Subject: Waiter robot for family restaurants

We supply equipment to independent family restaurants and want to offer a food delivery robot: a life-size white figure that holds out a tray and follows a magnetic strip on the floor. We expect to sell 150 a year at a middle price. It has to draw guests in, so looks count, but our customers also compare it with a waiter's wage.

The strip is up to 50 mm wide and laid as a closed loop, with 125 kHz cards in the floor at the tables. Staff choose a table on a screen. The robot drives there at 0.5 m/s, speaks, notices when the dish is taken and goes on. It should run for 8 hours and recharge overnight.

The tray carries 5 kg and takes a 240 mm dinner plate. It should be 900 to 1,200 mm above the floor. Guests will lean on it, so 100 N anywhere on its rim must not tip the robot.

Aisles are 1,200 mm wide, and it must be able to turn round in one. Keep the body under 600 mm wide and the whole under 1.75 m tall and 45 kg, as two people carry it in. Floors are level, with door strips up to 4 mm.

It must stop before it touches people and chairs. A stop button at hand height must halt it within 0.5 m. Spills must not get through the tray, and the outside is wiped daily. Our fitter must reach battery and electronics without taking the figure apart.

We take it that you have the usual general works, with machining, fabrication, plastics, printing and electronics, and suppliers for castings, mouldings, springs and coatings.

**Design reasoning**

**What a hand on the tray asks for**

The tray has to reach well forward of a narrow body, so tipping governs the layout. The tray's centre is 265 mm ahead of the body's axis and its front rim 410 mm. I design for 32 kg (314 N), with the centre of mass estimated at 19 mm behind the axis, plus 49 N of food. The structural cases are 100 N on the tray's rim, and 400 N on any one drive wheel or rear castor. At 45 kg plus food one wheel can bear 490 N, so the latter must rise, and its stresses are still to be worked out.

**Stance and load path**

| Choice | Alternative | Why it loses |
|---|---|---|
| Two front castors, 132 mm apart | One, equally far forward | A hand on the tray's corner tips it at (314 × 108 − 49 × 85) / 331 = 90 N |
| Rear castors on sprung arms | All six wheels rigid | A 4 mm strip under the rear pair lifts the drive wheels 4 × 190 / 320 = 2.4 mm, and it stands still |
| Metal frame inside the figure | Shells carry the tray | Nylon creeps, and grows with damp; the tray would sag and shift |
| Hollow shells, rotationally moulded | Injection moulding; glass-fibre lay-up | A tool for a metre-high skirt doesn't pay at 150 a year; lay-up is handwork on five shells a robot |

With the front castors swivelled inward and a little back, their worst position, the chosen stance holds (314 × 131 − 49 × 20) / 273 = 147 N at the corner.

**Weight low and behind**

The battery lies behind the axle. The middle deck is 12 mm steel, about 7 kg, and is cut away in front. In aluminium it would be nearly 5 kg lighter, and the front rim would hold some 30 N less. The top deck can be 6 mm aluminium: the mast's 76 N m, all on a strip as wide as its foot less two holes, gives 76,000 / 552 = 138 MPa, against a yield of 240.

**Drive**

The 106 mm wheels stand 350 mm apart on an axle 50 mm behind the body's axis. Laden, they bear (314 × 159 − 49 × 125) / 190 = 230 N.

| Per wheel | Needed | Available |
|---|---|---|
| Torque | 0.58 N m: 22 N in all, to reach 0.67 m/s in 3 s and to roll | 1.84 N m rated, 3.6 peak |
| Speed | 90 rpm at 0.5 m/s | 120 rpm |

Each 25 W motor has a 25:1 gearhead. At 20:1 the pair's peak would be 109 N, and a robot of 45 kg needs 128 N to climb a door strip from rest. The pair pulls 2 × 1.84 / 0.053 = 69 N. At a friction of 0.2 the tyres pass on 46 N, still enough for the 22 N. A 6004 bearing in a housing outside each gearhead carries the hub. A 6 mm bent bracket hangs each drive from the middle deck.

**Over a door strip**

Each rear castor trails on a 6 mm steel arm, which turns on a 10 mm pin. A droop nut is set so that the castor just meets the floor, so the spring takes nothing from the forward stance. The 18 N/mm spring is preloaded by 1 mm: 18 × 100 / 130 = 14 N at the castor. It rises 4.8 mm before the spring's seats meet.

**A metal skeleton in a nylon figure**

A 30 × 30 × 2 mm mast stands on the top deck. An aluminium bar across its head takes a turned root at each shoulder, and each root holds a bent 16 × 3 mm tube inside the arm. With 100 N on the tray's corner and 5 kg aboard, the mast sees 54 N m forward and 22 N m sideways: 76,000 / 1,815 = 42 MPa.

If the tray spreads no twist, the nearer tube takes 127 N of the hand's load. At its rear tray bolt's hole that gives 31,600 / 180 = 176 MPa, against a yield of 235; fatigue at the hole, from repeated leaning, isn't worked out yet. Coped spacers and sleeves let the tray bolts clamp metal only.

The skirt may grow about 9.5 mm in height with damp and warmth. Its top therefore slides inside the torso, with 11 mm of room. The torso hangs on a plate on the mast, not on the skirt.

**Pieces and processes**

| Pieces | Material | Process, and what it asks |
|---|---|---|
| Skirt, torso, head, arms | PA6, 3 to 4.5 mm | Rotational moulding; closed bodies, routed open, bores cut to size |
| Hatch; visor | ABS; acrylic, 2 mm | Thermoforming; open shapes, trimmed |
| Forearm covers, eye mask, bezel, front block | PA12 | Powder printing; hooks and bosses need no tool |
| Decks, bottom plate, waist plate | Steel middle deck, others aluminium 6061-T6 | Laser; small holes drilled |
| Motor and battery brackets, pivot supports, swing arms | Steel S235 | Laser and bend; equal sheet throughout each |
| Sensor, sonar, speaker and switch brackets | Aluminium 5052-H32, 3 mm | Laser and bend; 4 mm inner radius |
| Skirt ring | Steel S235, 3 mm | Laser; edges broken for lifting hands |
| Pillars, arm roots, spring adjusters | 11SMnPb30 | Turning |
| Hubs; pins; spring cups | C45; stainless 303; acetal | Turning |
| Bearing housings | Aluminium 6061-T6 | Milling |
| Mast with foot, flange and head | Steel S235 | Sawn and laser-cut, welded |
| Shoulder bar | Aluminium 6061-T6 | Sawn, reamed |
| Arm tubes | Steel S235 | Bent, drilled |
| Tray spacers and sleeves | Aluminium 6061-T6 | Turned, coped |
| Springs | Spring steel | Coiled |
| Circuit boards | FR4 | Etched, placed |

Gearmotors, wheels, castors, bearings, battery, sensors, screen, switches, the stainless tray and its silicone mat, cut to pattern, are bought.

**Seeing, stopping and wiring**

The strip sensor sits 28 mm above the floor, with an ultrasonic sensor above it. Three more ultrasonic sensors hang under the tray: two look ahead, and one looks 40 degrees down at seats and table edges. A photo sensor under the tray notices the dish. Sealing screws and an O-ring round its lens keep the tray tight.

The stop button, 720 mm up, drops two relays in series. These cut the motors and put a 2.7 ohm resistor across them.

Leads from below reach the boards through two 32 mm grommets in each deck; a third in the middle deck serves battery and fuse. The harness follows both sides of the mast to plugs at neck and screen. The tray's leads run down inside the left arm.

**Building and servicing it**

1. Build the bottom plate with front castors and sensors, then add the middle deck, rear castors and drives.
2. Add the switch panel, top deck with mast, boards, speaker and waist plate.
3. Lower the skirt over the mast onto its ring. Fit torso, shoulder bar, arms, screen, head and tray.
4. Slide the battery in from behind, close the hatch and lay the mat in the tray.

The hatch's opening is 200 × 250 mm, for a pack 170 × 75 mm. Drives and castors come out from below.

**Check against the brief**

| Target | Verdict |
|---|---|
| 150 a year, middle price | Processes suit the number; not costed: the price must be worked out and set against a waiter's wage |
| White figure that draws guests in | White, 1,550 mm tall; its appeal is to be tried on guests |
| Strip and floor cards | Sensors fitted; tracking to be tested |
| Table choice, speech, dish sensing | Fitted; to be tested |
| 0.5 m/s | Met: 0.67 m/s available |
| 8 hours, overnight charge | 240 Wh / 30 W = 8 h, with no reserve for ageing: a larger pack must be fitted in, and the draw is to be tested. Charge 10 Ah / 2 A = 5 h: met |
| 5 kg | Frame holds by calculation; to be tested with the tray |
| 240 mm plate | Met: floor about 419 × 249 mm. Its screw heads, up to 2.75 mm high, would unseat small or flat dishes, so a 4 mm mat, cut out round them and the lens, levels the floor |
| Tray 900 to 1,200 mm up | Met: rim at 1,069 mm |
| 100 N on the rim | 147 N at the worst corner by moments, with the food in the middle, and 147 × 273 / 323 = 124 N out on a 50 mm contact edge; balance and tray sheet to be tested |
| Turn in 1,200 mm | Met: sweeps 996 mm about the axle's middle, and 1,096 mm with a 50 mm contact edge on the tray, if the strip lies within 52 mm of the aisle's middle |
| Under 600 mm wide, 1.75 m tall | Met: about 500 mm and 1,550 mm; the wider base must stay under 600 mm |
| Under 45 kg | Met: 32 kg intended; the pieces add up to about 37.5 |
| 4 mm strips | Travel suffices with the castors trailing; to be tested at speed. From rest the front castors need about 86 N and the drive wheels 88 N, over the rated 69 N. At 37.5 kg the drive wheels need 276 × 20.2 / 53 = 105 N, and at 45 kg, the most that the wider base and ballast may bring it to, 337 × 20.2 / 53 = 128 N. The peak, 2 × 3.6 / 0.053 = 136 N, covers them all, the last by only 6%, if the tyres find a friction of about 0.4: to be tested at the final weight, with a stronger gearmotor if it stalls |
| Stops before people and chairs | Missed: the sensors are to be tested, and there is no bumper for what they overlook. Soft contact edges, some 50 mm thick, on the band's front and the tray's rim must drop the stop relays and leave the sensors' beams free. Their holders on the tray's thin rim and round the front block, and their leads to the relays, have to be worked out. It still rolls on for about 0.3 m, far beyond the edges' 50 mm, so it must brake harder or slow down near people, and the force left while it brakes is to be tested |
| Halts within 0.5 m | Estimated 0.3 m; to be tested |
| Tight tray, daily wiping | Seals fitted, and the mat lifts out for washing; to be tested |
| Access for the fitter | Battery and main board met; reach to the driver boards to be tested |

The narrow stance has a price. A held push of about 31 N at the top of the shoulder, sideways and partly forward, can start to lift a wheel. Among guests that is too little, so I call it missed. The base must widen towards 600 mm, with wheels and castors set further out. Band, decks and swing arms have to be laid out anew for that, and push tests from all sides must show whether it also needs ballast, within the 45 kg. A light push from the front leans the robot back onto its rear stops; the rear springs must be chosen anew with the wider base to resist that. It can't take a change of slope over about 2 degrees, and has no holding brake.

The wheel's middle lies 31.5 mm outside its bearing's. If the gearhead's own bearing sits 4 mm behind its flange, that bearing sees 115 × 31.5 / 13.5 = 270 N standing. Such gearheads usually allow under 200 N, so this needs the supplier's word and an endurance test. As it stands, the drive misses that limit. The hub must run in two bearings of its own, in a longer housing, and take only torque from the gearhead. The bearings' spacing, a coupling that leaves the shaft some play, and the room for both between gearhead and wheel have to be worked out.

The wider base, the contact edges, the double bearings and the larger battery pack are still missing from the model that follows. I won't release it until all four are in.

design.py (build123d, millimetres) builds the pieces and their assembly, and ends with product, the parts list, where each made piece names the folder of its shop programs. Part 1 of 3:

FILE: design.py
"""Strip-guided restaurant waiter robot. z is up, it faces -y, and +x is its left hand."""

import functools
import math

from build123d import *


SIDES = (1, -1)  # left, right
UP, DOWN, LEFT, RIGHT, BACK, FRONT = (0, 0, 1), (0, 0, -1), (1, 0, 0), (-1, 0, 0), (0, 1, 0), (0, -1, 0)
CLEAR = {3: 3.4, 4: 4.5, 5: 5.5, 6: 6.6, 8: 9}  # clearance hole of each metric screw
PITCH = {3: 0.5, 4: 0.7, 5: 0.8, 6: 1, 8: 1.25}
INSERT_D, INSERT_L = 5, 4  # heat-set insert M4


def corners(x, y, centre=(0, 0)):
    return [(centre[0] + i * x, centre[1] + j * y) for i in SIDES for j in SIDES]


def pairs(*points):
    """Each point on the left, and its mirror image on the right."""
    return [(i * x, y) for x, y in points for i in SIDES]


def polar(radius, angle):
    return radius * math.cos(math.radians(angle)), radius * math.sin(math.radians(angle))


# ---------------------------------------------------------------- skirt
FLOOR_GAP, BAND_R, BAND_TOP, HEM_DROP, SKIRT_EDGE = 25, 229, (240, 95), 12, 7
BELL = [(250, 112), (244, 200), (236, 300), (227, 400), (216, 500), (201, 600), (181, 700), (156, 800), (122, 900), (75, 1000)]  # radius, z
SKIRT_WALL, SKIRT_MOUTH_R = 4.5, 205
SPIGOT_R, SPIGOT_TOP, SPIGOT_BLEND, SPIGOT_DOME = 67.5, 1036, 10, 20  # inside the torso; the dome is cut off
GRILLE_Z, GRILLE_HOLE = 907, 2.5
GRILLE_RINGS = [(7, 6), (14, 12), (21, 18), (29, 36), (37, 36), (45, 36), (53, 36)]  # radius, holes
BLOCK_W, BLOCK_Z, BLOCK_R, BLOCK_WALL = 84, (28, 90), 236, 2.5
PANEL_W, PANEL_Y, PANEL_LOW = 84, 212, 28  # switch panel in the back of the band
FRONT_NOTCH, REAR_NOTCH = (BLOCK_W + 2, BLOCK_Z[1] + 1), (PANEL_W + 2, 84)  # width, top
SKIRT_SCREW_R, SKIRT_SCREW_ANGLES, SKIRT_INSERT_D = 214, (-46, 0, 46), 7
HATCH_W, HATCH_Z, HATCH_T, HATCH_LAP, HATCH_R = 240, (120, 390), 2, (20, 10), 12  # at the back: battery and boards come out here
HATCH_SCREW_X, HATCH_SCREW_Z, HATCH_PLAY = 110, (160, 350), 0.04
STOP_ANGLE, STOP_Z, STOP_D, STOP_HOLE, STOP_GRIP = 44, 720, 22, 22.3, 5.2  # emergency stop, at hand height behind the left hip
WALL_CLIP_Z, WALL_CLIP_DEPTH = (560, 450), 4.7  # its lead is clipped to the wall below it

# ---------------------------------------------------------------- torso, head, arms
HEIGHT, WAIST_Z, WAIST_R, NECK_Y, NECK_R, SHOULDER_X = 1550, 1010, 72, 10, 38, 106
TORSO_WALL, HEAD_WALL, ARM_WALL = 4, 4, 3
NECK_Z, NECK_TOP, NECK_SPIGOT_R = 1327, 1345, 33.5  # the head's rim slips over the torso's neck under the scarf
WAIST_CHAMFER, SHOULDER_HOLE, ARM_FLAT = 2, 46, SHOULDER_X + 0.5
SLIP = 0.8  # radial play in the bores of waist and neck, which are routed to size
WAIST_FLOAT, SPIGOT_SLOT = 11, 10  # the skirt is routed dry; its spigot can slide so far up in the torso as the nylon swells with damp and warmth
TORSO_RIM_Z = WAIST_Z + WAIST_FLOAT - 1
# z, half width, front, back, y of the widest line, fullness in front and behind (2 is an ellipse)
TORSO = [*((z, WAIST_R, -WAIST_R, WAIST_R, 0, 2, 2) for z in (998, WAIST_Z, SPIGOT_TOP)), (1064, 78, -79, 70, 0, 2.2, 2.4),
         (1100, 84, -90, 70, 1, 2.4, 2.7), (1140, 92, -102, 73, 4, 2.6, 2.9), (1175, 106, -98, 77, 9, 2.5, 2.9), (1220, 118, -80, 80, 12, 2.4, 2.8),
         (1258, 113, -60, 75, 12, 2.3, 2.5), (1276, 96, -49, 69, 12, 2.2, 2.3), (1292, 69, -40, 62, 12, 2.1, 2.1), (1311, 45, -31, 54, 11, 2, 2),
         *((z, NECK_SPIGOT_R, NECK_Y - NECK_SPIGOT_R, NECK_Y + NECK_SPIGOT_R, NECK_Y, 2, 2) for z in (NECK_Z, 1355))]
HEAD = [*((z, NECK_R, NECK_Y - NECK_R, NECK_Y + NECK_R, NECK_Y, 2, 2) for z in (1317, 1338)), (1345, NECK_R, -31, 48, NECK_Y, 2, 2),
        (1352, 39, -50, 49, 5, 2, 2), (1361, 42, -67, 50, 0, 2, 2),
        (1377, 49, -78, 53, -5, 2, 2), (1405, 59, -87, 59, -10, 2, 2), (1435, 66, -92, 67, -12, 2.1, 2), (1465, 68, -93, 72, -12, 2.1, 2.1),
        (1494, 64, -86, 69, -11, 2.1, 2.1), (1516, 55, -74, 59, -10, 2, 2), (1534, 41, -56, 41, -9, 2, 2), (1545, 23, -35, 19, -8, 2, 2),
        (1549, 11, -21, 5, -8, 2, 2), (HEIGHT, 3, -12, -4, -8, 2, 2)]
# From the fingertips to the top of the left shoulder: inner x, outer x, y and z in front (or on top), y and z behind (or below), fullness
ARM = [(130, 150, -332, 1046, -332, 1036, 2), (121, 159, -328, 1049, -328, 1033, 2.4), (112, 168, -314, 1051, -314, 1031, 3),
       (107, 173, -280, 1051, -280, 1026, 3), (108, 172, -245, 1051, -245, 1023, 3), (116, 164, -205, 1051, -205, 1018, 2.6),
       (115, 165, -160, 1051, -160, 1011, 2.4), (113, 167, -100, 1051, -100, 1001, 2.2), (112, 168, -68, 1052, -48, 996, 2.1),
       (112, 168, -61, 1055, -15, 1000, 2), (112, 168, -56, 1060, 5, 1020, 2), (111, 169, -51, 1072, 13, 1052, 2),
       (110, 170, -44, 1100, 24, 1095, 2), (109, 171, -38, 1140, 36, 1140, 2), (103, 174, -36, 1168, 47, 1168, 2),
       (90, 183, -39, 1194, 59, 1194, 2), (84, 188, -41, 1218, 64, 1218, 2), (87, 186, -38, 1238, 61, 1238, 2),
       (98, 174, -26, 1260, 50, 1260, 2), (114, 155, -9, 1277, 33, 1277, 2), (124, 144, 2, 1281, 22, 1281, 2), (131, 137, 9, 1282, 15, 1282, 2)]
SCARF = [(1255, 117, -66, 79, 12, 2.3, 2.5), (1276, 100, -57, 73, 12, 2.2, 2.3), (1292, 75, -54, 66, 12, 2.1, 2.1), (1308, 55, -54, 60, 9, 2, 2),
         (1320, 50, -51, 57, 6, 2, 2), (1333, 53, -54, 59, 4, 2, 2), (1344, 49, -50, 56, 4, 2, 2), (1354, 51, -53, 58, 4, 2, 2), (1375, 52, -50, 57, 4, 2, 2)]
SCARF_BIB = [(-82, 1283), (-70, 1284), (-42, 1309), (-20, 1288), (12, 1264), (33, 1282), (59, 1276), (67, 1296), (67, 1320), (-82, 1320)]  # x, z
SCARF_BACK_Z, SCARF_TOP, SCARF_TILT, SCARF_KNOT = 1300, 1360, 8, (52, 14, 1364)
VISOR_T, VISOR_BROW_Z, VISOR_BROW_R, VISOR_APEX_Z, VISOR_SLOPE, VISOR_TIP_R, VISOR_END_Y = 2, 1479, 165, 1411, 38.5, 35, -36
MASK_T, BOND = 1.8, 0.2  # light baffle behind the visor, bond line
MOUTH_Z, MOUTH_W, MOUTH_RISE, MOUTH_SLIT = 1386.5, 18, 3, 2.5
EYE_X, EYE_Z, EYE_PITCH, EYE_ROWS = 20.5, 1460, 5, (4, 6, 7, 2, 1)  # lamps in each row, from the top
EYE_BOARD, EYE_BOARD_Y, EYE_SCREWS = (80, 29), -66, [(0, 10), (0, -10)]
NECK_SCREW_Z, NECK_SCREW_ANGLES = 1335, (90, 210, 330)  # under the scarf
SCREEN_AT, SCREEN_TILT, BEZEL = (0, 71, 1186), 5, (116, 78, 13)  # on the back
SCREEN_GLASS, SCREEN_PLAY, SCREEN_LEDGE = (105.5, 67.2, 4.2), 0.4, (7, 2)  # standard 4.3 inch TFT panel; the ledge's width and thickness
SCREEN_WINDOW, WINDOW_R = (108, 70), 5
WINDOW_PLAY, BEZEL_PAD_X = 0.2, (24, 34)  # four pads centre the bezel in the window and bear its weight
# Behind the window's top and bottom edges a land is routed into the wall, so that the hooks' catch doesn't depend on its thickness
LAND_Y, LAND_REACH, LAND_CUTTER = (77.2, 71), 4, (32, 4)
HOOK_L, HOOK_T, HOOK_Z, HOOK_GAP = 20, 1.8, (-7, 4.8), 0.6
BARB_W, BARB_LEDGE, BARB_RAMP, BARB_PRESS = 5, 0.8, 0.4, 0.3  # a square ledge holds; the ramp at its root presses on the land's edge and takes up the play
BUTTON_AT, BUTTON_D, BUTTON_SEAT, BUTTON_GRIP = (0, 69.3, 1095), 19, 23, 3.5  # on the back

# ---------------------------------------------------------------- tray
TRAY, TRAY_Y, TRAY_Z, TRAY_CORNER, TRAY_RIM, TRAY_FLARE, TRAY_T = (460, 290, 17), -265, 1052, 50, 8, 12, 1
TRAY_BOLTS = [(-165, 1008, 50), (-262, 1023, 35)]  # y, z of the nut's seat, length
MAT_T, MAT_HOLE = 4, 12  # the mat is thicker than the screw heads in the tray's floor
LENS_D, LENS_SEAL, LENS_GROOVE = 7.6, (8, 1.5), (11.6, 1.15)  # the tray sensor's lens, its O-ring, and the groove's diameter and depth
DISH_D, DISH_Y, DISH_H = 246, -282, 28
# Four obstacle sensors with 60 degree beams: in the front block, under the tray at the left hand, and a pair under its middle
SONAR, TRANSDUCER, SOCKET_L = (32, 20, 18), (10, 8), 6  # wide, deep, high; diameter and length of the two transducers
TRAY_SONAR_AT, TRAY_SENSOR_AT, SENSOR_SCREW_X = (147, -352), (0, -190), 11
# One of the pair looks ahead and spans the tray's width 0.3 m before its rim. The other looks down at seats and table edges, and heeds echoes to 1 m, short of the floor
MIDDLE_SONAR_Y, SONAR_KNEE_Y, SONAR_DIP, SONAR_LEG = -248, -218, 40, 29
CLIP_X, CLIP_Y = 96, (-275, -325)  # cable clips under the tray

# ---------------------------------------------------------------- drive, all under the skirt
# The robot stands rigidly on its drive wheels and front castors. The axle lies just behind the centre of mass, so that the wheels bear most of the weight
WHEEL_D, WHEEL_W, TRACK, RATIO = 106, 30, 350, 25
AXLE_Y, AXLE_Z = 50, WHEEL_D / 2
FACE_X, GEARHEAD, GEARHEAD_L, MOTOR_L, ENCODER = 134, 60, 38, 60, (38, 14)  # FACE_X: the gearhead's flange
GEARHEAD_HOLES = [polar(70 / 2, 45 + 90 * k) for k in range(4)]  # 60 mm gearhead flange, four M5 on a 70 circle
SHAFT_D, SHAFT_L, KEY, KEYWAY = 10, 37, (3, 20), 6.4  # parallel key DIN 6885, 3 x 3 x 20
BEARING, PILOT_L = (20, 42, 12), 3  # 6004-2RS; its seat also takes the gearhead's pilot
HOUSING_T, HOUSING_SPIGOT, HOUSING_LIP, HOUSING_GAP = 12, 48, 37, 0.5
BEARING_FLOAT = 0.5  # the gearhead's bearings locate the shaft; the outer ring floats so far each way, whatever the motor bracket's sheet measures
BEARING_Z, BEARING_SEAT = PILOT_L + BEARING_FLOAT, PILOT_L + BEARING[2] + 2 * BEARING_FLOAT
HUB_Z = BEARING_Z + 0.2  # the hub stops short of the shaft's shoulder, so that its end screw clamps the bearing's inner ring
HUB = [(BEARING[0] + 0.01, BEARING_Z + BEARING[2] - HUB_Z), (25, 21), (54, 27), (19.96, 35)]  # diameter, and where it ends: bearing seat, shoulder, flange, wheel spigot
WHEEL_HOLES, WHEEL_WEB, HUB_WASHER_T = [polar(20, 45 + 90 * k) for k in range(4)], 6, 2
MOUNT_T, MOUNT_FLANGE, MOUNT_HOLES = 6, (31, 100), [(-22, i * 40) for i in SIDES]  # motor bracket: sheet and inner bend radius; its flange's reach and length

# ---------------------------------------------------------------- castors and suspension
# The rear castors trail on swing arms that hang on their droop stops, so the springs take nothing from the forward stance. They rise 5 mm over a lip, which keeps the drive wheels down
SWING_T, SUPPORT_T = 6, 4  # sheet and inner bend radius
PIVOT_X, PIVOT_Y, PIVOT_Z, BUSH_D, ARM_SPAN = 60, AXLE_Y, 101, 12, 64
CHEEK_Y, CHEEK_R = (86, 122), 12  # a swing arm's cheeks rise behind the motor, and reach forward over it to the pin
PIN_D, PIN_PLAY, PIN_L, PIN_CHAMFER = 10, 0.04, 84, 0.6
SUPPORT_SPAN, SUPPORT_Y = ARM_SPAN + 3 + 2 * SUPPORT_T, (-24, 18)
SUPPORT_HOLES = [(i * 18, y) for i in SIDES for y in (-16, 10)]
CLIP_GROOVE, CLIP_Z = (8, 1.05), SUPPORT_SPAN / 2 + 0.2  # E-clip DIN 6799 - 8
SPRING_X, SPRING_Y, TAB_W, TAB_HOLE = 104, 150, 32, 16
SPRING_WIRE, SPRING_D, SPRING_COILS, SPRING_FREE, SPRING_FITTED = 2.5, 21, 3.5, 25, 24  # 18 N/mm: 14 N at the castor as it hangs, 65 N at the bump stop
SEAT_D, SEAT_SPIGOT, CUP_BORE, CUP_NECK, CUP_FLANGE, CUP_RISE = 22, 15.4, 12, 3.5, 2, 5
ADJUSTER_FLANGE, ADJUSTER_SLEEVE, ADJUSTER_THREAD, DROOP_BOLT_L = 5, 15, 13, 80
LEVER = SPRING_Y - PIVOT_Y
BUMP = math.degrees(math.asin((SPRING_FITTED - ADJUSTER_SLEEVE - CUP_RISE) / (LEVER + SEAT_SPIGOT / 2)))
CASTOR_WHEEL, CASTOR_TRAIL, CASTOR_PLATE, CASTOR_HOLES, CASTOR_Y = (50, 20), 20, (60, 2.5), corners(23, 23), 160
CASTORS = pairs((66, -CASTOR_Y), (PIVOT_X, CASTOR_Y))  # as far out as the band allows
CASTOR_LOBE, SCALLOP_R = 44, 48.5  # radii of the bottom plate about each front swivel, and of the scallops in the skirt's floor
WHEEL_SCALLOP, RING_SCALLOP_R = (149, AXLE_Y + 29), 46
SCALLOPS = pairs(CASTORS[0], WHEEL_SCALLOP, (PIVOT_X, CASTOR_Y + 2))  # a rear castor moves back as it rises
CLINCH_D = {4: 5.4, 6: 8.7}  # holes for clinch nuts: castors and nose are changed from below

# ---------------------------------------------------------------- chassis
PLATE_T, BOTTOM_Z, BOTTOM_R, MIDDLE_R, TOP_R = 6, 70, 200, 198, 190
BOTTOM_BACK = -20  # the bottom plate ends before the drives; they and all behind them hang from the middle deck
# Both decks are cut away in front, so that their weight and the battery's lie behind the axle, against the tray's load
MIDDLE_T, MIDDLE_FRONT, TOP_FRONT = 12, [(62, -20), (112, -130), (138, -130), (138, -20), (210, -20), (210, 210)], -66
PILLAR_AF, SHORT_PILLAR, LONG_PILLAR, PILLAR_THREAD = 14, 45, 85, 15
MIDDLE_Z = BOTTOM_Z + PLATE_T + SHORT_PILLAR
BOTTOM_TOP, MIDDLE_TOP = BOTTOM_Z + PLATE_T, MIDDLE_Z + MIDDLE_T
TOP_Z = MIDDLE_TOP + LONG_PILLAR
DECK_TOP = TOP_Z + PLATE_T
RING_PILLAR, SPRING_Z = MIDDLE_Z - FLOOR_GAP, BOTTOM_TOP + CUP_FLANGE
LOWER_PILLARS, UPPER_PILLARS = pairs((125, -32), (125, -115)), pairs((95, 78), (95, -48))
FRONT_POSTS, REAR_POSTS = pairs((162, -98)), pairs((146, 118))  # they carry the skirt ring
RING_T, RING_R, RING_ARC = 3, (206, 226), 52
RING_EDGE_BREAK = 0.3  # all round on both faces, for fingers that lift the robot by its band
BATTERY, BATTERY_Y, STRAP_X, STRAP = (170, 90, 75), 133, 28, (20, 1.5)
CLEAT, CLEAT_T, CLEAT_HOLES = (28, 24, 32), 2, [(-7, 16), (7, 16)]  # wide, foot, high
# Brackets stand before and beside the pack; with its straps undone it slides out backward, through the hatch
CLEATS = [(i * 62, BATTERY_Y - BATTERY[1] / 2, 180) for i in SIDES] + [(i * BATTERY[0] / 2, BATTERY_Y - 12, -90 * i) for i in SIDES]
ALU_T, ALU_R = 3, 4  # sheet and inner bend radius of the aluminium brackets
NOSE_Y, NOSE_SCREWS, GUIDE, GUIDE_SCREW_X, NOSE_SONAR_Z = -204, [(0, -186), (0, -162)], (76, 14, 20), 26, 56
BLOCK_SCREWS = [(i * 32, 62) for i in SIDES]  # x, z
PANEL_SCREWS, PANEL_Z, TONGUE = [(0, 162), (0, 186)], 50, 28
PANEL_PARTS = {"switch": (16, 16), "socket": (-18, 8)}  # x, thread
FUSE_AT, FUSE_D = (112, 130), 12  # in the top deck, next to the pack's plug
READER, READER_Y, READER_SCREWS = (60, 50, 30), -72, [(-20, 0), (20, 0)]
GROMMET_D, RISERS, BATTERY_WAY = 32, pairs((82, 0)), (0, 40)
RESISTOR, RESISTOR_HOLES, RESISTOR_FOOT, RESISTOR_TAG = (28, 49, 15), [(i * 10.7, i * 19.85) for i in SIDES], 2, 35  # brake resistor in the usual 50 W aluminium case (HS50)
RESISTOR_AT = (-116, 104)  # the top deck is its heat sink
BOARD_T, STANDOFF = 1.6, 8
MAIN_BOARD, MAIN_AT, DRIVER_BOARD, DRIVER_X = (140, 104), (0, 122), (44, 56), 145  # by the hatch, and clear of what drips through the grille
MAIN_HOLES, DRIVER_HOLES = corners(MAIN_BOARD[0] / 2 - 5, MAIN_BOARD[1] / 2 - 5), corners(DRIVER_BOARD[0] / 2 - 5, DRIVER_BOARD[1] / 2 - 5)
BOARD_POSTS = [(MAIN_AT[0] + x, MAIN_AT[1] + y) for x, y in MAIN_HOLES] + [(i * DRIVER_X + x, y) for i in SIDES for x, y in DRIVER_HOLES]
BOARD_Z = DECK_TOP + STANDOFF
MAIN_SOCKETS = {"left control": (63, 28), "stop": (63, 8), "guide": (63, -8), "supply": (62, -28), "left power": (-13, -44), "right power": (-25, -44), "brake": (-45, -44),
                "right control": (-63, 28), "charge": (-63, 8), "reader": (-63, -8), "low sensor": (-63, -24),
                "speaker": (-42, 45), "start": (-27, 45), "screen": (-10, 45), "eyes": (10, 45), "tray": (25, 45), "high sensor": (41, 45)}
DRIVER_SOCKETS, EYE_SOCKET = {"power": (-6, -21), "motor": (6, -21), "encoder": (0, 13), "control": (0, 22)}, (10, -10)
BATTERY_SOCKET_X, BATTERY_SOCKET_Z, BATTERY_SOCKET_L = (64, 44), 51, 8  # load, charge

# ---------------------------------------------------------------- mast and arm frames
MAST, MAST_WALL, MAST_Y, FOOT, FOOT_HOLES = 30, 2, 12, 110, corners(40, 40)
BAR_Z, BAR_L, BAR_SCREW_X, ROOT_DOWEL_X, ROOT_BOLT_X, DOWEL_D = 1205, 210, 9, 31, 45, 5
MAST_Z = DECK_TOP + PLATE_T
MAST_L = BAR_Z - MAST / 2 - MAST_Z
HEAD_PLATE, HEAD_PLATE_T, HEAD_PLATE_LAP = (108, 30), 8, 40
WAIST_PLATE, WAIST_SCREW_Z, WAIST_SCREW_ANGLES, WAIST_THREAD = (125, 12), 1032, (90, 210, 330), 13
WAIST_SLOT, WAIST_FLANGE, WAIST_BOLTS = MAST + 1, (74, 48), corners(28, 15, (0, MAST_Y))  # four bolts draw the plate down on a flange of the mast
WAIST_SLEEVE = (8, 10)  # diameter, length: three of them carry the torso, through the slots in the skirt's spigot
WAIST_FLAT, SPIGOT_SLOT_Z = WAIST_R - WAIST_SLEEVE[1], WAIST_SCREW_Z - WAIST_SLEEVE[0] / 2 - WAIST_FLOAT
SPIGOT_BORE_Z = WAIST_SCREW_Z - WAIST_PLATE[1] / 2 - WAIST_FLOAT - 3
ROOT_D, ROOT_PLAY, ROOT_L, COLLAR_D, COLLAR_L, ROOT_BORE, BAR_BORE_L = 20, 0.03, 81, 28, 54, 11, 83
TUBE_D, TUBE_WALL, TUBE_BEND, TUBE_X, TUBE_Z, TUBE_LEAN, TUBE_END_Y, TUBE_OVER = 16, 3, 32, 140, 1039, 12, -280, 16
ELBOW_Y = MAST_Y - (BAR_Z - TUBE_Z) * math.tan(math.radians(TUBE_LEAN))
UPPER_ARM = Vector(0, math.sin(math.radians(TUBE_LEAN)), math.cos(math.radians(TUBE_LEAN)))
SHOULDER_WAY, WRIST_WAY = (-15, 1232, 14), (-190, 1034, 12)  # y, z and diameter of the cable holes: a plug passes beside a lead
PLUG, ARM_PLUGS, NECK_PLUG = (7, 36), [(34, 40, 1122), (44, 40, 1122)], (0, NECK_Y, 1335)  # in-line plugs, behind the screen and in the neck
START_PLUG = (-44, 40, 1122)  # on the start button's pigtail; it draws out through the screen's window
TUBE_SLOT, SPACER_D = (-296, -18, 18), 12  # the tube goes in through the forearm's underside: from y, to y, width
SADDLE_Z, SLEEVE_D, SLEEVE_FLANGE = 6.5, 10, (13, 1.5)  # spacers and sleeves are coped to the tube, and end so far from its axis
TIE_Z, TIE, LEAD_D = (340, 510, 680, 860), (4.8, 1.3), 3.5  # the harness lies along both sides of the mast
SPEAKER, SPEAKER_HOLES, SPEAKER_SETBACK, SPEAKER_SHELF_Z, SPEAKER_SCREW_Z = 78, corners(31, 31), 20, 845, (800, 820)


# ---------------------------------------------------------------- sculpted bodies
def even(rows, count):
    """Rows at even steps, on curves that pass through the given ones and never overshoot them."""
    steps = [4 * max(abs(v - u) for u, v in zip(a, b)) ** 0.5 + math.dist(a[:6], b[:6]) / 4 for a, b in zip(rows, rows[1:])]
    rates = [[(v - u) / h for u, v in zip(a, b)] for a, b, h in zip(rows, rows[1:], steps)]
    slopes = [rates[0], *([2 * p * q / (p + q) if p * q > 0 else 0 for p, q in zip(a, b)] for a, b in zip(rates, rates[1:])), rates[-1]]
    out = []
    for i in range(count):
        s, k = i * sum(steps) / (count - 1), 0
        while k < len(steps) - 1 and s > steps[k]:
            s, k = s - steps[k], k + 1
        t, h = s / steps[k], steps[k]
        out.append([(1 + 2 * t) * (1 - t) ** 2 * a + t * (1 - t) ** 2 * h * p + t * t * (3 - 2 * t) * b + t * t * (t - 1) * h * q
                    for a, b, p, q in zip(rows[k], rows[k + 1], slopes[k], slopes[k + 1])])
    return out


def section_points(x0, x1, front_y, front_z, back_y, back_z, widest, n_front, n_back, count=24):
    """Points round one section. widest: where it is widest, 0 at the back and 1 at the front."""
    back, front = Vector((x0 + x1) / 2, back_y, back_z), Vector((x0 + x1) / 2, front_y, front_z)
    middle, points = back + (front - back) * widest, []
    for k in range(count):
        across, along = math.cos(2 * math.pi * k / count), math.sin(2 * math.pi * k / count)
        n, end = (n_front, front) if along > 0 else (n_back, back)
        r = (abs(across) ** n + abs(along) ** n) ** (-1 / n)
        points.append(middle + (end - middle) * abs(r * along) + Vector(r * across * (x1 - x0) / 2, 0, 0))
    return points


def section_wire(points):
    """A front and a back curve through a section's points; they meet at the sides with a trace of draft."""
    count, half, ring = len(points), len(points) // 2, points + points[:1]
    way = lambda k, lean: (points[(k + 1) % count] - ring[k]) * (0.5 + lean) + (ring[k] - points[k - 1]) * (0.5 - lean)
    return Wire([Edge.make_spline(ring[k:k + half + 1], [way(k, 0.02), way(k + half, -0.02)], parameters=list(range(half + 1)), scale=False) for k in (0, half)])


@functools.cache
def skin(link, wall=0.0):
    """The smooth body of "torso", "head", "scarf" or "arm"; with wall, the room that far inside it."""
    if link == "arm":
        rows = [(*row[:6], 0.5, row[6], row[6]) for row in ARM]
    else:
        rows = [(-w, w, f, z, b, z, (b - m) / (b - f), nf, nb) for z, w, f, b, m, nf, nb in {"torso": TORSO, "head": HEAD, "scarf": SCARF}[link]]
    grid = [section_points(*row) for row in even(rows, {"head": 5, "scarf": 2}.get(link, 3) * len(rows) + 1)]
    wires = []
    for i, ring in enumerate(grid):
        before, after = grid[max(i - 1, 0)], grid[min(i + 1, len(grid) - 1)]
        points = [p + (ring[(k + 1) % len(ring)] - ring[k - 1]).cross(after[k] - before[k]).normalized() * wall for k, p in enumerate(ring)]
        if i in (0, len(grid) - 1):  # the ends stay flat
            normal = (ring[len(ring) // 4] - ring[0]).cross(ring[len(ring) // 2] - ring[0]).normalized()
            level = sum(p.dot(normal) for p in points) / len(points)
            points = [p - normal * (p.dot(normal) - level) for p in points]
        wires.append(section_wire(points))
    return Solid.make_loft(wires)


@functools.cache
def bell_curve():
    return Edge.make_spline([Vector(r, z) for r, z in BELL])


def bell_profile(wall=0.0):
    """The edges of the bell's half section (x, z). The wall's free inner side is drawn in straight lengths, a little fuller in the corners"""
    curve, top = bell_curve(), SPIGOT_TOP + SPIGOT_DOME
    throat = curve @ 1 + (curve % 1) * ((SPIGOT_R - BELL[-1][0]) / (curve % 1).X)
    with BuildSketch(Plane.XZ, mode=Mode.PRIVATE) as profile:
        with BuildLine():
            Polyline(*(curve @ (k / 20) for k in range(21))) if wall else add(curve)
            FilletPolyline(curve @ 1, throat, (SPIGOT_R, SPIGOT_TOP), radius=SPIGOT_BLEND)
            FilletPolyline((SPIGOT_R, SPIGOT_TOP), (SPIGOT_R, top), (0, top), radius=10)
            FilletPolyline(curve @ 0, curve @ 0 - (curve % 0) * HEM_DROP, BAND_TOP, (BAND_R, FLOOR_GAP), (0, FLOOR_GAP), radius=SKIRT_EDGE + wall / 3)
            mirror(about=Plane.YZ)
        make_face()
        if wall:
            offset(amount=-wall, kind=Kind.INTERSECTION)
        split(bisect_by=Plane.YZ)
    edges = profile.sketch.edges()
    return [*edges.filter_by(GeomType.BSPLINE, reverse=True), *(edge.trim(k / 30, (k + 1) / 30) for edge in edges.filter_by(GeomType.BSPLINE) for k in range(30))]


@functools.cache
def bell(wall=0.0):
    """The closed body that the skirt's mould forms; with wall, the room that far inside it."""
    return Solid.revolve(Face(Wire(bell_profile(wall))), 360, Axis.Z)


def on_skirt(angle, z):
    """Place and outward normal of the point on the bell that lies at that angle and height."""
    curve = bell_curve()
    point = curve.find_intersection_points(Axis((0, z, 0), (1, 0, 0)))[0]
    tangent, outward = curve % curve.param_at_point(point), Vector(*polar(1, angle), 0)
    return outward * point.X + Vector(0, 0, z), outward * tangent.Y - Vector(0, 0, tangent.X)


def on_back(x, z):
    """The same for the point on the skirt's back that lies at x and z."""
    return on_skirt(math.degrees(math.acos(x / on_skirt(0, z)[0].X)), z)


def on_bell(across, up):
    """Place and outward normal of the point so far across and up the skirt's face from the middle of the grille."""
    curve = bell_curve()
    u = curve.param_at_point(curve.find_intersection_points(Axis((0, GRILLE_Z, 0), (1, 0, 0)))[0]) + up / curve.length
    point, tangent = curve @ u, curve % u
    outward = Vector(math.sin(across / point.X), -math.cos(across / point.X), 0)
    return outward * point.X + Vector(0, 0, point.Y), outward * tangent.Y - Vector(0, 0, tangent.X)


@functools.cache
def grille():
    return [on_bell(*polar(radius, 360 * k / count)) for radius, count in GRILLE_RINGS for k in range(count)]


# ---------------------------------------------------------------- small helpers
def facing(at, way, x=None):
    """The place at a point whose z axis points that way."""
    return Plane(origin=at, x_dir=x, z_dir=way).location


def rod(at, way, d, length):
    return Solid.make_cylinder(d / 2, length, Plane(origin=at, z_dir=way))


def slab(x, y, z):
    """The box between two values of each coordinate."""
    return Solid.make_box(x[1] - x[0], y[1] - y[0], z[1] - z[0], Plane(origin=(x[0], y[0], z[0])))


def folded(points, t, r):
    """The edge of a sheet t thick whose middle follows the points, with bends of inner radius r."""
    points = [Vector(p) for p in points]
    ways = [(b - a).normalized() for a, b in zip(points, points[1:])]
    normals = [Vector(-w.Y, w.X) for w in ways]
    mitres = [normals[0], *((a + b) / (1 + a.dot(b)) for a, b in zip(normals, normals[1:])), normals[-1]]
    one, other = ([p + m * (s * t / 2) for p, m in zip(points, mitres)] for s in SIDES)
    face = Face(Wire.make_polygon(other + one[::-1]))
    for k in range(1, len(points) - 1):
        inner, outer = (one[k], other[k]) if ways[k - 1].cross(ways[k]).Z > 0 else (other[k], one[k])
        for corner, radius in ((inner, r), (outer, r + t)):
            face = face.fillet_2d(radius, [face.vertices().sort_by_distance(corner)[0]])
    return face


def circles(points, d):
    """Cuts round holes out of the open sketch."""
    with Locations(*points):
        Circle(d / 2, mode=Mode.SUBTRACT)


def turned(*outline):
    """The body that the outline (radius, z) sweeps about z."""
    return Solid.revolve(Face(Wire.make_polygon([(r, 0, z) for r, z in outline])), 360, Axis.Z)


def ring(outside, bore, z0, z1):
    return turned((bore / 2, z0), (outside / 2, z0), (outside / 2, z1), (bore / 2, z1))


def radial(angle, radius, z, y=0):
    """Point and outward direction of a screw that points at an upright axis."""
    return Vector(*polar(radius, angle), z) + Vector(0, y, 0), Vector(*polar(1, angle), 0)


SCREEN_PLACE = facing(SCREEN_AT, (0, *polar(1, -SCREEN_TILT)), RIGHT)
EYE_PLACE = facing((0, EYE_BOARD_Y + BOARD_T, EYE_Z), FRONT, LEFT)
SONAR_KNEE = Location((0, SONAR_KNEE_Y, TRAY_Z - ALU_T / 2), (SONAR_DIP, 0, 0))
LEVEL_SONAR, DIPPED_SONAR = Pos(0, MIDDLE_SONAR_Y + SONAR[1] / 2, TRAY_Z - ALU_T - SONAR[2]), SONAR_KNEE * Pos(0, -ALU_T / 2, 3 - SONAR_LEG)
SONAR_BRACKET_SCREWS = pairs((SENSOR_SCREW_X, MIDDLE_SONAR_Y))
SONAR_SCREWS = [DIPPED_SONAR * facing((i * SENSOR_SCREW_X, ALU_T, 3), BACK) for i in SIDES]
SPEAKER_PLACE = facing(on_bell(0, 0)[0] - on_bell(0, 0)[1] * SPEAKER_SETBACK, on_bell(0, 0)[1], LEFT)
SKIRT_SCREWS = [polar(SKIRT_SCREW_R, turn + angle) for turn in (0, 180) for angle in SKIRT_SCREW_ANGLES]
HATCH_SCREWS = [on_back(i * HATCH_SCREW_X, z) for z in HATCH_SCREW_Z for i in SIDES]
STOP, WALL_CLIPS = on_skirt(STOP_ANGLE, STOP_Z), [on_skirt(STOP_ANGLE, z) for z in WALL_CLIP_Z]
HATCH_MIDDLE, HATCH = sum(HATCH_Z) / 2, (HATCH_W, HATCH_Z[1] - HATCH_Z[0])
HATCH_OPENING = [size - 2 * lap for size, lap in zip(HATCH, HATCH_LAP)]
CLEAT_PLACES = [Location((x, y, MIDDLE_TOP), turn) for x, y, turn in CLEATS]
CLEAT_SCREWS = [tuple((place * Pos(*hole)).position)[:2] for place in CLEAT_PLACES for hole in CLEAT_HOLES]
CASTOR_SCREWS = [(x + u, y + v) for x, y in CASTORS for u, v in CASTOR_HOLES]
FRONT_CASTOR_SCREWS = [(x, y) for x, y in CASTOR_SCREWS if y < 0]
MOUNT_SCREWS = [(i * (FACE_X + x), AXLE_Y + y) for i in SIDES for x, y in MOUNT_HOLES]
RESISTOR_SCREWS = [(RESISTOR_AT[0] + x, RESISTOR_AT[1] + y) for x, y in RESISTOR_HOLES]
LANDS = [Vector(0, y, SCREEN_AT[2] + j * SCREEN_WINDOW[1] / 2) for j, y in zip(SIDES, LAND_Y)]  # where each meets the window's edge
LAND_CENTRES = [edge + (0, 0, j * (LAND_REACH - LAND_CUTTER[0] / 2)) for j, edge in zip(SIDES, LANDS)]
SUPPORT_SCREWS = [(i * PIVOT_X + x, PIVOT_Y + y) for i in SIDES for x, y in SUPPORT_HOLES]
FOOT_SCREWS = [(x, MAST_Y + y) for x, y in FOOT_HOLES]
ARM_HOLES = [(MAST_Y, BAR_Z, COLLAR_D + 0.5), SHOULDER_WAY, WRIST_WAY]
MOUTH = [(-MOUTH_W / 2, MOUTH_Z + MOUTH_RISE), (0, MOUTH_Z), (MOUTH_W / 2, MOUTH_Z + MOUTH_RISE)]
EYE_LAMPS = [(i * EYE_X + (k - (count - 1) / 2) * EYE_PITCH, (2 - row) * EYE_PITCH) for i in SIDES for row, count in enumerate(EYE_ROWS) for k in range(count)]


# ---------------------------------------------------------------- shells
def make_skirt():
    with BuildPart() as skirt:
        add(bell())
        add(bell(SKIRT_WALL), mode=Mode.SUBTRACT)
        split(bisect_by=Plane.XY.offset(SPIGOT_TOP), keep=Keep.BOTTOM)
        add(rod((0, 0, 0), UP, 2 * SKIRT_MOUTH_R, 2 * FLOOR_GAP), mode=Mode.SUBTRACT)
        add([rod((x, y, 0), UP, 2 * SCALLOP_R, 2 * FLOOR_GAP) for x, y in SCALLOPS], mode=Mode.SUBTRACT)
        for (width, top), y in ((FRONT_NOTCH, (-300, 0)), (REAR_NOTCH, (0, 300))):
            add(slab((-width / 2, width / 2), y, (0, top)), mode=Mode.SUBTRACT)
        add([rod((x, y, FLOOR_GAP - 1), UP, SKIRT_INSERT_D, SKIRT_WALL + 2) for x, y in SKIRT_SCREWS], mode=Mode.SUBTRACT)
        add(rod((0, 0, SPIGOT_BORE_Z), UP, WAIST_PLATE[0] + 2 * SLIP, SPIGOT_TOP - SPIGOT_BORE_Z), mode=Mode.SUBTRACT)
        slot = slab((0, WAIST_R), (-SPIGOT_SLOT / 2, SPIGOT_SLOT / 2), (SPIGOT_SLOT_Z, SPIGOT_TOP))
        add([slot.rotate(Axis.Z, angle) for angle in WAIST_SCREW_ANGLES], mode=Mode.SUBTRACT)
        add(rod(STOP[0] + STOP[1], -STOP[1], STOP_HOLE, SKIRT_WALL + 3), mode=Mode.SUBTRACT)  # for a 22 mm button, IEC 60947-5-1
        add([rod(point + normal * 2, -normal, GRILLE_HOLE, SKIRT_WALL + 4) for point, normal in grille()], mode=Mode.SUBTRACT)
        with BuildSketch(Plane.XZ):
            with Locations((0, HATCH_MIDDLE)):
                RectangleRounded(*HATCH_OPENING, HATCH_R)
        extrude(amount=-300, mode=Mode.SUBTRACT)
        add([rod(point + normal, -normal, INSERT_D, SKIRT_WALL + 3) for point, normal in HATCH_SCREWS], mode=Mode.SUBTRACT)
    return skirt.part


def hatch_body(outside):
    """The part of the bell under the hatch, grown by so much."""
    points = [point + normal * outside for point, normal in (on_back(0, z) for z in (HATCH_Z[0] - 7, *range(160, 401, 40)))]
    ends = [points[-1], (0, 0, points[-1].Z), (0, 0, points[0].Z), points[0]]
    return Solid.revolve(Face(Wire([Edge.make_spline(points), *Wire.make_polygon(ends, close=False).edges()])), 360, Axis.Z)


def make_hatch():
    with BuildPart() as hatch:
        with BuildSketch(Plane.XZ):
            with Locations((0, HATCH_MIDDLE)):
                RectangleRounded(*HATCH, HATCH_R)
        extrude(amount=-300)
        add(hatch_body(HATCH_PLAY + HATCH_T).rotate(Axis.Z, 180), mode=Mode.INTERSECT)
        add(hatch_body(HATCH_PLAY).rotate(Axis.Z, 180), mode=Mode.SUBTRACT)
        add([rod(point - normal, normal, CLEAR[5], HATCH_T + 2) for point, normal in HATCH_SCREWS], mode=Mode.SUBTRACT)
    return hatch.part


def torso_body(wall=0.0):
    """The closed body that the torso's mould forms; with wall, the room that far inside it."""
    return skin("torso", wall) & slab((wall - SHOULDER_X, SHOULDER_X - wall), (-200, 200), (0, HEIGHT))


def make_torso():
    bore, top, lead_in = SPIGOT_R + SLIP, SPIGOT_TOP + WAIST_FLOAT, WAIST_CHAMFER / math.tan(math.radians(30))
    with BuildPart() as torso:
        add(torso_body())
        add(torso_body(TORSO_WALL), mode=Mode.SUBTRACT)
        add(slab((-200, 200), (-200, 200), (TORSO_RIM_Z, NECK_TOP)), mode=Mode.INTERSECT)
        add(turned((0, TORSO_RIM_Z), (bore + WAIST_CHAMFER, TORSO_RIM_Z), (bore, TORSO_RIM_Z + lead_in), (bore, top), (0, top)), mode=Mode.SUBTRACT)
        add([rod(*radial(angle, SPIGOT_R - 2, WAIST_SCREW_Z), WAIST_SLEEVE[0] + 0.1, 10) for angle in WAIST_SCREW_ANGLES], mode=Mode.SUBTRACT)
        add([rod(*radial(angle, NECK_SPIGOT_R - 6, NECK_SCREW_Z, NECK_Y), INSERT_D, 8) for angle in NECK_SCREW_ANGLES], mode=Mode.SUBTRACT)
        add([rod((-ARM_FLAT, MAST_Y, BAR_Z), LEFT, SHOULDER_HOLE, 2 * ARM_FLAT), rod((0, *SHOULDER_WAY[:2]), LEFT, SHOULDER_WAY[2], ARM_FLAT)], mode=Mode.SUBTRACT)
        with BuildSketch(Plane.XZ):
            with Locations((0, SCREEN_AT[2])):
                RectangleRounded(*SCREEN_WINDOW, WINDOW_R)
        extrude(amount=-100, mode=Mode.SUBTRACT)
        add([rod(centre, FRONT, *LAND_CUTTER) for centre in LAND_CENTRES], mode=Mode.SUBTRACT)
        add([rod(Vector(BUTTON_AT) - (0, 10, 0), BACK, BUTTON_D + 0.2, 10), rod(BUTTON_AT, BACK, BUTTON_SEAT, 5)], mode=Mode.SUBTRACT)  # for a 19 mm button
    return torso.part


def visor_outline(grow=0.0):
    """The visor seen from the front (x, z): a curved brow over a rounded V. It runs out past both cheeks."""
    reach, slope = 78, math.radians(VISOR_SLOPE)
    apex = VISOR_APEX_Z - grow / math.cos(slope)
    with BuildSketch(mode=Mode.PRIVATE) as outline:
        cheek = apex + reach * math.tan(slope)
        Polygon((0, apex), (reach, cheek), (reach, HEIGHT), (-reach, HEIGHT), (-reach, cheek), align=None)
        fillet(outline.vertices().sort_by(Axis.Y)[0], VISOR_TIP_R + grow)
        circles([(0, VISOR_BROW_Z + VISOR_BROW_R)], 2 * (VISOR_BROW_R - grow))
    return outline.face()


def visor_room(grow=0.0):
    """All that lies in front of the visor's ends and within its outline."""
    return Solid.extrude(Plane.XZ.offset(-VISOR_END_Y - grow) * visor_outline(grow), (0, -100, 0))


def make_head():
    with BuildPart() as head:
        add(skin("head"))
        add(skin("head", HEAD_WALL), mode=Mode.SUBTRACT)
        split(bisect_by=Plane.XY.offset(NECK_Z))
        add(rod((0, NECK_Y, NECK_Z), UP, 2 * (NECK_SPIGOT_R + SLIP), NECK_TOP + 1 - NECK_Z), mode=Mode.SUBTRACT)
        for angle in NECK_SCREW_ANGLES:
            add(facing(*radial(angle, NECK_R, NECK_SCREW_Z, NECK_Y)) * turned((0, -6), (2.25, -6), (2.25, -2.55), (5.8, 1), (0, 1)), mode=Mode.SUBTRACT)
        add(visor_room(BOND), mode=Mode.SUBTRACT)
        with BuildSketch(Plane.XZ.offset(60)):
            SlotArc(Edge.make_three_point_arc(*MOUTH), MOUTH_SLIT)
        extrude(amount=40, mode=Mode.SUBTRACT)
    return head.part


def make_visor():
    with BuildPart() as visor:
        add(skin("head"))
        add(visor_room(), mode=Mode.INTERSECT)
        add(skin("head", VISOR_T), mode=Mode.SUBTRACT)
    return visor.part


def make_eye_mask():
    """Light baffle behind the visor; it carries the eye board"""
    with BuildPart() as mask:
        add(skin("head", VISOR_T + BOND))
        add(visor_room(), mode=Mode.INTERSECT)
        add(skin("head", VISOR_T + BOND + MASK_T), mode=Mode.SUBTRACT)
        for x, z in EYE_SCREWS:
            post = rod((x, EYE_BOARD_Y, EYE_Z + z), FRONT, 7, 30) & skin("head", VISOR_T + 1)
            add(post - rod((x, EYE_BOARD_Y, EYE_Z + z), FRONT, 2.3, 11))
        with BuildSketch(Plane.XZ.offset(-EYE_BOARD_Y)):
            with Locations([(i * EYE_X, EYE_Z) for i in SIDES]):
                Polygon((-16.5, -2.5), (-6, -8), (0, -13), (6, -8), (16.5, -2.5), (17.5, 2), (14.5, 8), (9, 12.5), (-9, 12.5), (-14.5, 8), (-17.5, 2), align=None)
        extrude(amount=40, mode=Mode.SUBTRACT)
    return mask.part


def tube_slot(play=0.0):
    """The way in for the arm's tube, through the underside of the forearm"""
    front, back, width = TUBE_SLOT
    with BuildSketch(Plane(origin=(TUBE_X, (front + back) / 2, TUBE_Z)), mode=Mode.PRIVATE) as outline:
        SlotOverall(back - front - 2 * play, width - 2 * play, rotation=90)
    return Solid.extrude(outline.sketch.face(), (0, 0, -60))


def arm_body(wall=0.0):
    """The closed body that the left arm's mould forms; with wall, the room that far inside it."""
    return skin("arm", wall).split(Plane.YZ.offset(ARM_FLAT + wall))


@functools.cache
def make_left_arm():
    with BuildPart() as arm:
        add(arm_body())
        add(arm_body(ARM_WALL), mode=Mode.SUBTRACT)
        add(tube_slot(), mode=Mode.SUBTRACT)
        add([rod((TUBE_X, y, TUBE_Z), UP, SPACER_D + 0.3, 20) for y, _, _ in TRAY_BOLTS], mode=Mode.SUBTRACT)
        add([rod((SHOULDER_X, y, z), LEFT, d, 18) for y, z, d in ARM_HOLES], mode=Mode.SUBTRACT)
    return arm.part


def make_right_arm():
    with BuildPart() as arm:
        add(mirror(make_left_arm(), about=Plane.YZ, mode=Mode.PRIVATE))
    return arm.part


def make_forearm_cover():
    """Closes the slot under either forearm once the leads are laid; it lies between the tube and the flanges of two sleeves"""
    with BuildPart() as cover:
        add(skin("arm"))
        add(skin("arm", ARM_WALL), mode=Mode.SUBTRACT)
        add(tube_slot(BOND), mode=Mode.INTERSECT)
        for y, seat, _ in TRAY_BOLTS:
            foot = (TUBE_X, y, seat + SLEEVE_FLANGE[1])
            add(rod(foot, UP, SLEEVE_D + 5, TUBE_Z - TUBE_D / 2 - foot[2]))
            add([rod(foot, UP, SLEEVE_D + 0.3, 40), rod(foot, DOWN, SLEEVE_FLANGE[0] + 0.4, 5)], mode=Mode.SUBTRACT)
    return cover.part

def make_screen_bezel():
    """Its rim follows the torso's back, and the glass is taped onto a ledge in its face. Its plug latches into the window with four hooks;
    a screwdriver in the notch underneath presses the lower two back, and it swings out."""
    (width, height, thick), side, (low, top) = BEZEL, SCREEN_WINDOW[1] / 2 - 1, HOOK_Z
    floor = thick - SCREEN_GLASS[2] - BOND
    with BuildPart() as bezel:
        with BuildSketch():
            RectangleRounded(width, height, 4)
        extrude(amount=thick)
        fillet(bezel.edges().group_by(Axis.Z)[-1], 1.5)
        add(SCREEN_PLACE.inverse() * skin("torso", -0.03), mode=Mode.SUBTRACT)
        with BuildSketch():
            RectangleRounded(SCREEN_WINDOW[0] - 2 * WINDOW_PLAY, 2 * side, WINDOW_R)
        extrude(amount=thick - 1)
        extrude(bezel.faces().sort_by(Axis.Z)[0], amount=-low)
        chamfer(bezel.edges().group_by(Axis.Z)[0], 1)
        for i, j in corners(1, 1):  # the pads are square to the window, and have a lead-in
            edge = LANDS[j < 0]
            pad = [(i * BEZEL_PAD_X[0], edge.Y + y, edge.Z - j * z) for y, z in ((-6, 2), (-2, WINDOW_PLAY), (4, WINDOW_PLAY), (4, 2))]
            add(SCREEN_PLACE.inverse() * Solid.extrude(Face(Wire.make_polygon(pad)), (i * (BEZEL_PAD_X[1] - BEZEL_PAD_X[0]), 0, 0)))
        with BuildSketch(Plane.XY.offset(low)):
            Rectangle(SCREEN_WINDOW[0] - 7, 2 * side - 6)
        extrude(amount=floor - SCREEN_LEDGE[1] - low, mode=Mode.SUBTRACT)
        add(slab((-HOOK_L, HOOK_L), (-side - 0.1, side + 0.1), (low, top + HOOK_GAP)), mode=Mode.SUBTRACT)
        add(slab((-BARB_W - 2, BARB_W + 2), (-height / 2, SCREEN_LEDGE[0] + 1 - side), (low, floor)), mode=Mode.SUBTRACT)
        for i, j in corners(1, 1):
            edge = (SCREEN_PLACE.inverse() * Pos(LANDS[j < 0])).position
            root, ledge = abs(edge.Y) + BARB_RAMP + BARB_PRESS, edge.Z - BARB_RAMP
            across = sorted((j * side, j * (side - HOOK_T)))
            add(slab(sorted((i, i * HOOK_L)), across, (low + 1, top)))
            barb = [(side, low + 1), (root + BARB_LEDGE, ledge - 1), (root + BARB_LEDGE, ledge), (root, ledge), (side, ledge + root - side)]
            add(Solid.extrude(Face(Wire.make_polygon([(i, j * y, z) for y, z in barb])), (i * BARB_W, 0, 0)))
            if j < 0:  # release tab
                add(slab(sorted((i, i * (BARB_W + 1))), across, (top, floor - HOOK_GAP)))
        for z, grow in ((floor, SCREEN_PLAY), (low, -SCREEN_LEDGE[0])):
            with BuildSketch(Plane.XY.offset(z)):
                Rectangle(SCREEN_GLASS[0] + 2 * grow, SCREEN_GLASS[1] + 2 * grow)
            extrude(amount=thick - z, mode=Mode.SUBTRACT)
    return bezel.part


def make_front_block():
    """Hood over the guide sensor and the low obstacle sensor; open behind and below."""
    low, top = BLOCK_Z
    face = NOSE_Y - ALU_T
    with BuildPart() as block:
        for inset, mode in ((0, Mode.ADD), (BLOCK_WALL, Mode.SUBTRACT)):
            with BuildSketch(Plane.XY.offset(low)):
                Circle(BLOCK_R - inset)
                with Locations((0, face)):
                    Rectangle(BLOCK_W - 2 * inset, 50, align=(Align.CENTER, Align.MAX), mode=Mode.INTERSECT)
            extrude(amount=top - low - inset, mode=mode)
        for x, z in BLOCK_SCREWS:
            add(rod((x, face, z), FRONT, 8, 25))
            add(rod((x, face, z), FRONT, 2.3, 10), mode=Mode.SUBTRACT)
        with BuildSketch(Plane.XZ.offset(BLOCK_R - 6)):  # the obstacle sensor looks through this slit
            with Locations((0, NOSE_SONAR_Z + SONAR[2] / 2)):
                SlotOverall(28, TRANSDUCER[0] + 2)
        extrude(amount=10, mode=Mode.SUBTRACT)
    return block.part


# ---------------------------------------------------------------- chassis
READER_TAPS = [(x, READER_Y + y) for x, y in READER_SCREWS]


def make_bottom_plate():
    with BuildPart() as plate:
        with BuildSketch() as outline:
            Circle(BOTTOM_R)
            with Locations(CASTORS[:2]):
                Circle(CASTOR_LOBE)
            with Locations((0, BOTTOM_BACK)):
                Rectangle(3 * BOTTOM_R, 2 * BOTTOM_R, align=(Align.CENTER, Align.MIN), mode=Mode.SUBTRACT)
            fillet(outline.vertices(), 6)
            circles(LOWER_PILLARS + FRONT_POSTS, CLEAR[6])
            circles(FRONT_CASTOR_SCREWS, CLINCH_D[6])
            circles(NOSE_SCREWS, CLEAR[4])
            circles(READER_TAPS, 4)
            circles([(0, READER_Y)], 12)
        extrude(amount=PLATE_T)
    return plate.part


def make_middle_deck():
    with BuildPart() as deck:
        with BuildSketch() as outline:
            Circle(MIDDLE_R)
            Polygon(*[(i * x, y) for i in SIDES for x, y in MIDDLE_FRONT[::i]], align=None, mode=Mode.INTERSECT)
            fillet([v for v in outline.vertices() if v.Y < -1], 6)
            circles(LOWER_PILLARS + UPPER_PILLARS + REAR_POSTS, CLEAR[6])
            circles(SPRINGS, CLEAR[8])
            circles(SUPPORT_SCREWS, CLEAR[4])
            circles(MOUNT_SCREWS, 6)
            circles(CLEAT_SCREWS + PANEL_SCREWS, 4)
            circles(RISERS + [BATTERY_WAY], GROMMET_D)
            for way, length in ((-1, MIDDLE_T), (1, 30)):  # each strap runs through a slot before the pack and a notch behind it
                with Locations([(i * STRAP_X, BATTERY_Y + way * (BATTERY[1] + length) / 2) for i in SIDES]):
                    RectangleRounded(STRAP[0] + 7, length, 3, mode=Mode.SUBTRACT)
        extrude(amount=MIDDLE_T)
    return deck.part


def make_top_deck():
    with BuildPart() as deck:
        with BuildSketch() as outline:
            Circle(TOP_R)
            with Locations((0, TOP_FRONT)):
                Rectangle(2 * TOP_R, TOP_R, align=(Align.CENTER, Align.MAX), mode=Mode.SUBTRACT)
            fillet(outline.vertices().group_by(Axis.Y)[0], 10)
            circles([FUSE_AT], FUSE_D + 0.3)
            circles(UPPER_PILLARS, CLEAR[6])
            circles(FOOT_SCREWS, CLEAR[8])
            circles(BOARD_POSTS + RESISTOR_SCREWS, 3)
            circles(RISERS, GROMMET_D)
        extrude(amount=PLATE_T)
    return deck.part


def pillar(length):
    """Hexagon bar, tapped M6 at both ends."""
    across = PILLAR_AF / math.sqrt(3)
    with BuildPart(mode=Mode.PRIVATE) as post:
        with BuildSketch():
            RegularPolygon(across, 6)
        extrude(amount=length)
        for z, way in ((0, UP), (length, DOWN)):
            add(facing((0, 0, z), way) * turned((0, 0), (3, 0), (3, PILLAR_THREAD), (2.5, PILLAR_THREAD), (2.5, PILLAR_THREAD + 4), (0, PILLAR_THREAD + 5.5)), mode=Mode.SUBTRACT)
    return post.part


def make_short_pillar():
    return pillar(SHORT_PILLAR)


def make_long_pillar():
    return pillar(LONG_PILLAR)


def make_ring_pillar():
    return pillar(RING_PILLAR)


def make_skirt_ring():
    """One of the two arcs that the skirt stands on; they leave the guide sensor free of steel. The right one is the left turned over."""
    posts = [FRONT_POSTS[0], REAR_POSTS[0]]
    with BuildPart() as arc:
        with BuildSketch() as outline:
            Circle(RING_R[1])
            Circle(RING_R[0], mode=Mode.SUBTRACT)
            Polygon((0, 0), polar(600, -RING_ARC), polar(600, RING_ARC), align=None, mode=Mode.INTERSECT)
            circles([WHEEL_SCALLOP], 2 * RING_SCALLOP_R)
            for post in posts:
                SlotCenterPoint(Vector(post) * 1.06, post, 26)
            fillet([v for v in outline.vertices() if abs(abs(math.degrees(math.atan2(v.Y, v.X))) - RING_ARC) < 0.1], 4)
            circles(posts, CLEAR[6])
            circles(SKIRT_SCREWS[:3], CLEAR[5])
        extrude(amount=RING_T)
    return arc.part


def make_battery_bracket():
    width, foot, height = CLEAT
    with BuildPart() as bracket:
        with BuildSketch(Plane.YZ):
            add(folded([(CLEAT_T / 2, height), (CLEAT_T / 2, CLEAT_T / 2), (foot, CLEAT_T / 2)], CLEAT_T, CLEAT_T))
        extrude(amount=width / 2, both=True)
        fillet([*bracket.edges().filter_by(Axis.Y).group_by(Axis.Z)[-1], *bracket.edges().filter_by(Axis.Z).group_by(Axis.Y)[-1]], 3)
        add([rod((x, y, 0), UP, CLEAR[4], CLEAT_T) for x, y in CLEAT_HOLES], mode=Mode.SUBTRACT)
    return bracket.part


def make_sensor_bracket():
    """With its two screws undone from below, it draws out through the notch in the band."""
    y, z = NOSE_Y - ALU_T / 2, BOTTOM_Z + PLATE_T + ALU_T / 2
    shoulder = BOTTOM_Z + PLATE_T - ALU_R - 2
    with BuildPart() as bracket:
        with BuildSketch(Plane.YZ):
            add(folded([(y, BLOCK_Z[0]), (y, z), (NOSE_SCREWS[1][1] + 12, z)], ALU_T, ALU_R))
        extrude(amount=TONGUE / 2, both=True)
        with BuildSketch(Plane.XZ.offset(-NOSE_Y)):
            with Locations((0, BLOCK_Z[0])):
                RectangleRounded(BLOCK_W, shoulder - BLOCK_Z[0], 3, align=(Align.CENTER, Align.MIN))
        extrude(amount=ALU_T)
        add([rod((*hole, BOTTOM_TOP), UP, CLINCH_D[4], ALU_T) for hole in NOSE_SCREWS], mode=Mode.SUBTRACT)
        add([rod((x, NOSE_Y, z), FRONT, CLEAR[3], ALU_T) for x, z in NOSE_HOLES + BLOCK_SCREWS], mode=Mode.SUBTRACT)
    return bracket.part


NOSE_HOLES = [(i * GUIDE_SCREW_X, BLOCK_Z[0] + GUIDE[2] / 2) for i in SIDES] + [(i * SENSOR_SCREW_X, NOSE_SONAR_Z + 3) for i in SIDES]  # x, z


def make_switch_panel():
    """Hangs under the middle deck by a tongue, which lies between the battery's straps."""
    y, z, tip = PANEL_Y + ALU_T / 2, MIDDLE_Z - ALU_T / 2, PANEL_SCREWS[0][1] - 12
    with BuildPart() as panel:
        with BuildSketch(Plane.YZ):
            add(folded([(y, PANEL_LOW), (y, z), (MIDDLE_R, z)], ALU_T, ALU_R))
        extrude(amount=PANEL_W / 2, both=True)
        add(slab((-TONGUE / 2, TONGUE / 2), (tip, MIDDLE_R), (MIDDLE_Z - ALU_T, MIDDLE_Z)))
        fillet([*panel.edges().filter_by(Axis.Y).group_by(Axis.Z)[0], *panel.edges().filter_by(Axis.Z).filter_by_position(Axis.Y, tip - 1, MIDDLE_R + 1)], 3)
        add([rod((*hole, MIDDLE_Z), DOWN, CLEAR[4], ALU_T) for hole in PANEL_SCREWS], mode=Mode.SUBTRACT)
        add([rod((x, PANEL_Y, PANEL_Z), BACK, d + 0.3, ALU_T) for x, d in PANEL_PARTS.values()], mode=Mode.SUBTRACT)
    return panel.part


# ---------------------------------------------------------------- suspension and drive
def make_pivot_support():
    """Origin in the middle of the pin."""
    ear, web = (SUPPORT_SPAN - SUPPORT_T) / 2, MIDDLE_Z - PIVOT_Z
    front, back = SUPPORT_Y
    with BuildPart() as support:
        with BuildSketch(Plane.XZ.offset(-back)):
            add(folded([(-ear, -13), (-ear, web - SUPPORT_T / 2), (ear, web - SUPPORT_T / 2), (ear, -13)], SUPPORT_T, SUPPORT_T))
        extrude(amount=back - front)
        fillet(support.edges().filter_by(Axis.X).group_by(Axis.Z)[0], 10)
        add(rod((-SUPPORT_SPAN, 0, 0), LEFT, PIN_D, 2 * SUPPORT_SPAN), mode=Mode.SUBTRACT)
        add([rod((x, y, web), DOWN, 4, SUPPORT_T) for x, y in SUPPORT_HOLES], mode=Mode.SUBTRACT)
    return support.part


SWING_TAB, SWING_CASTOR_HOLES = (SPRING_X - PIVOT_X, SPRING_Y), [(x, CASTOR_Y + y) for x, y in CASTOR_HOLES]
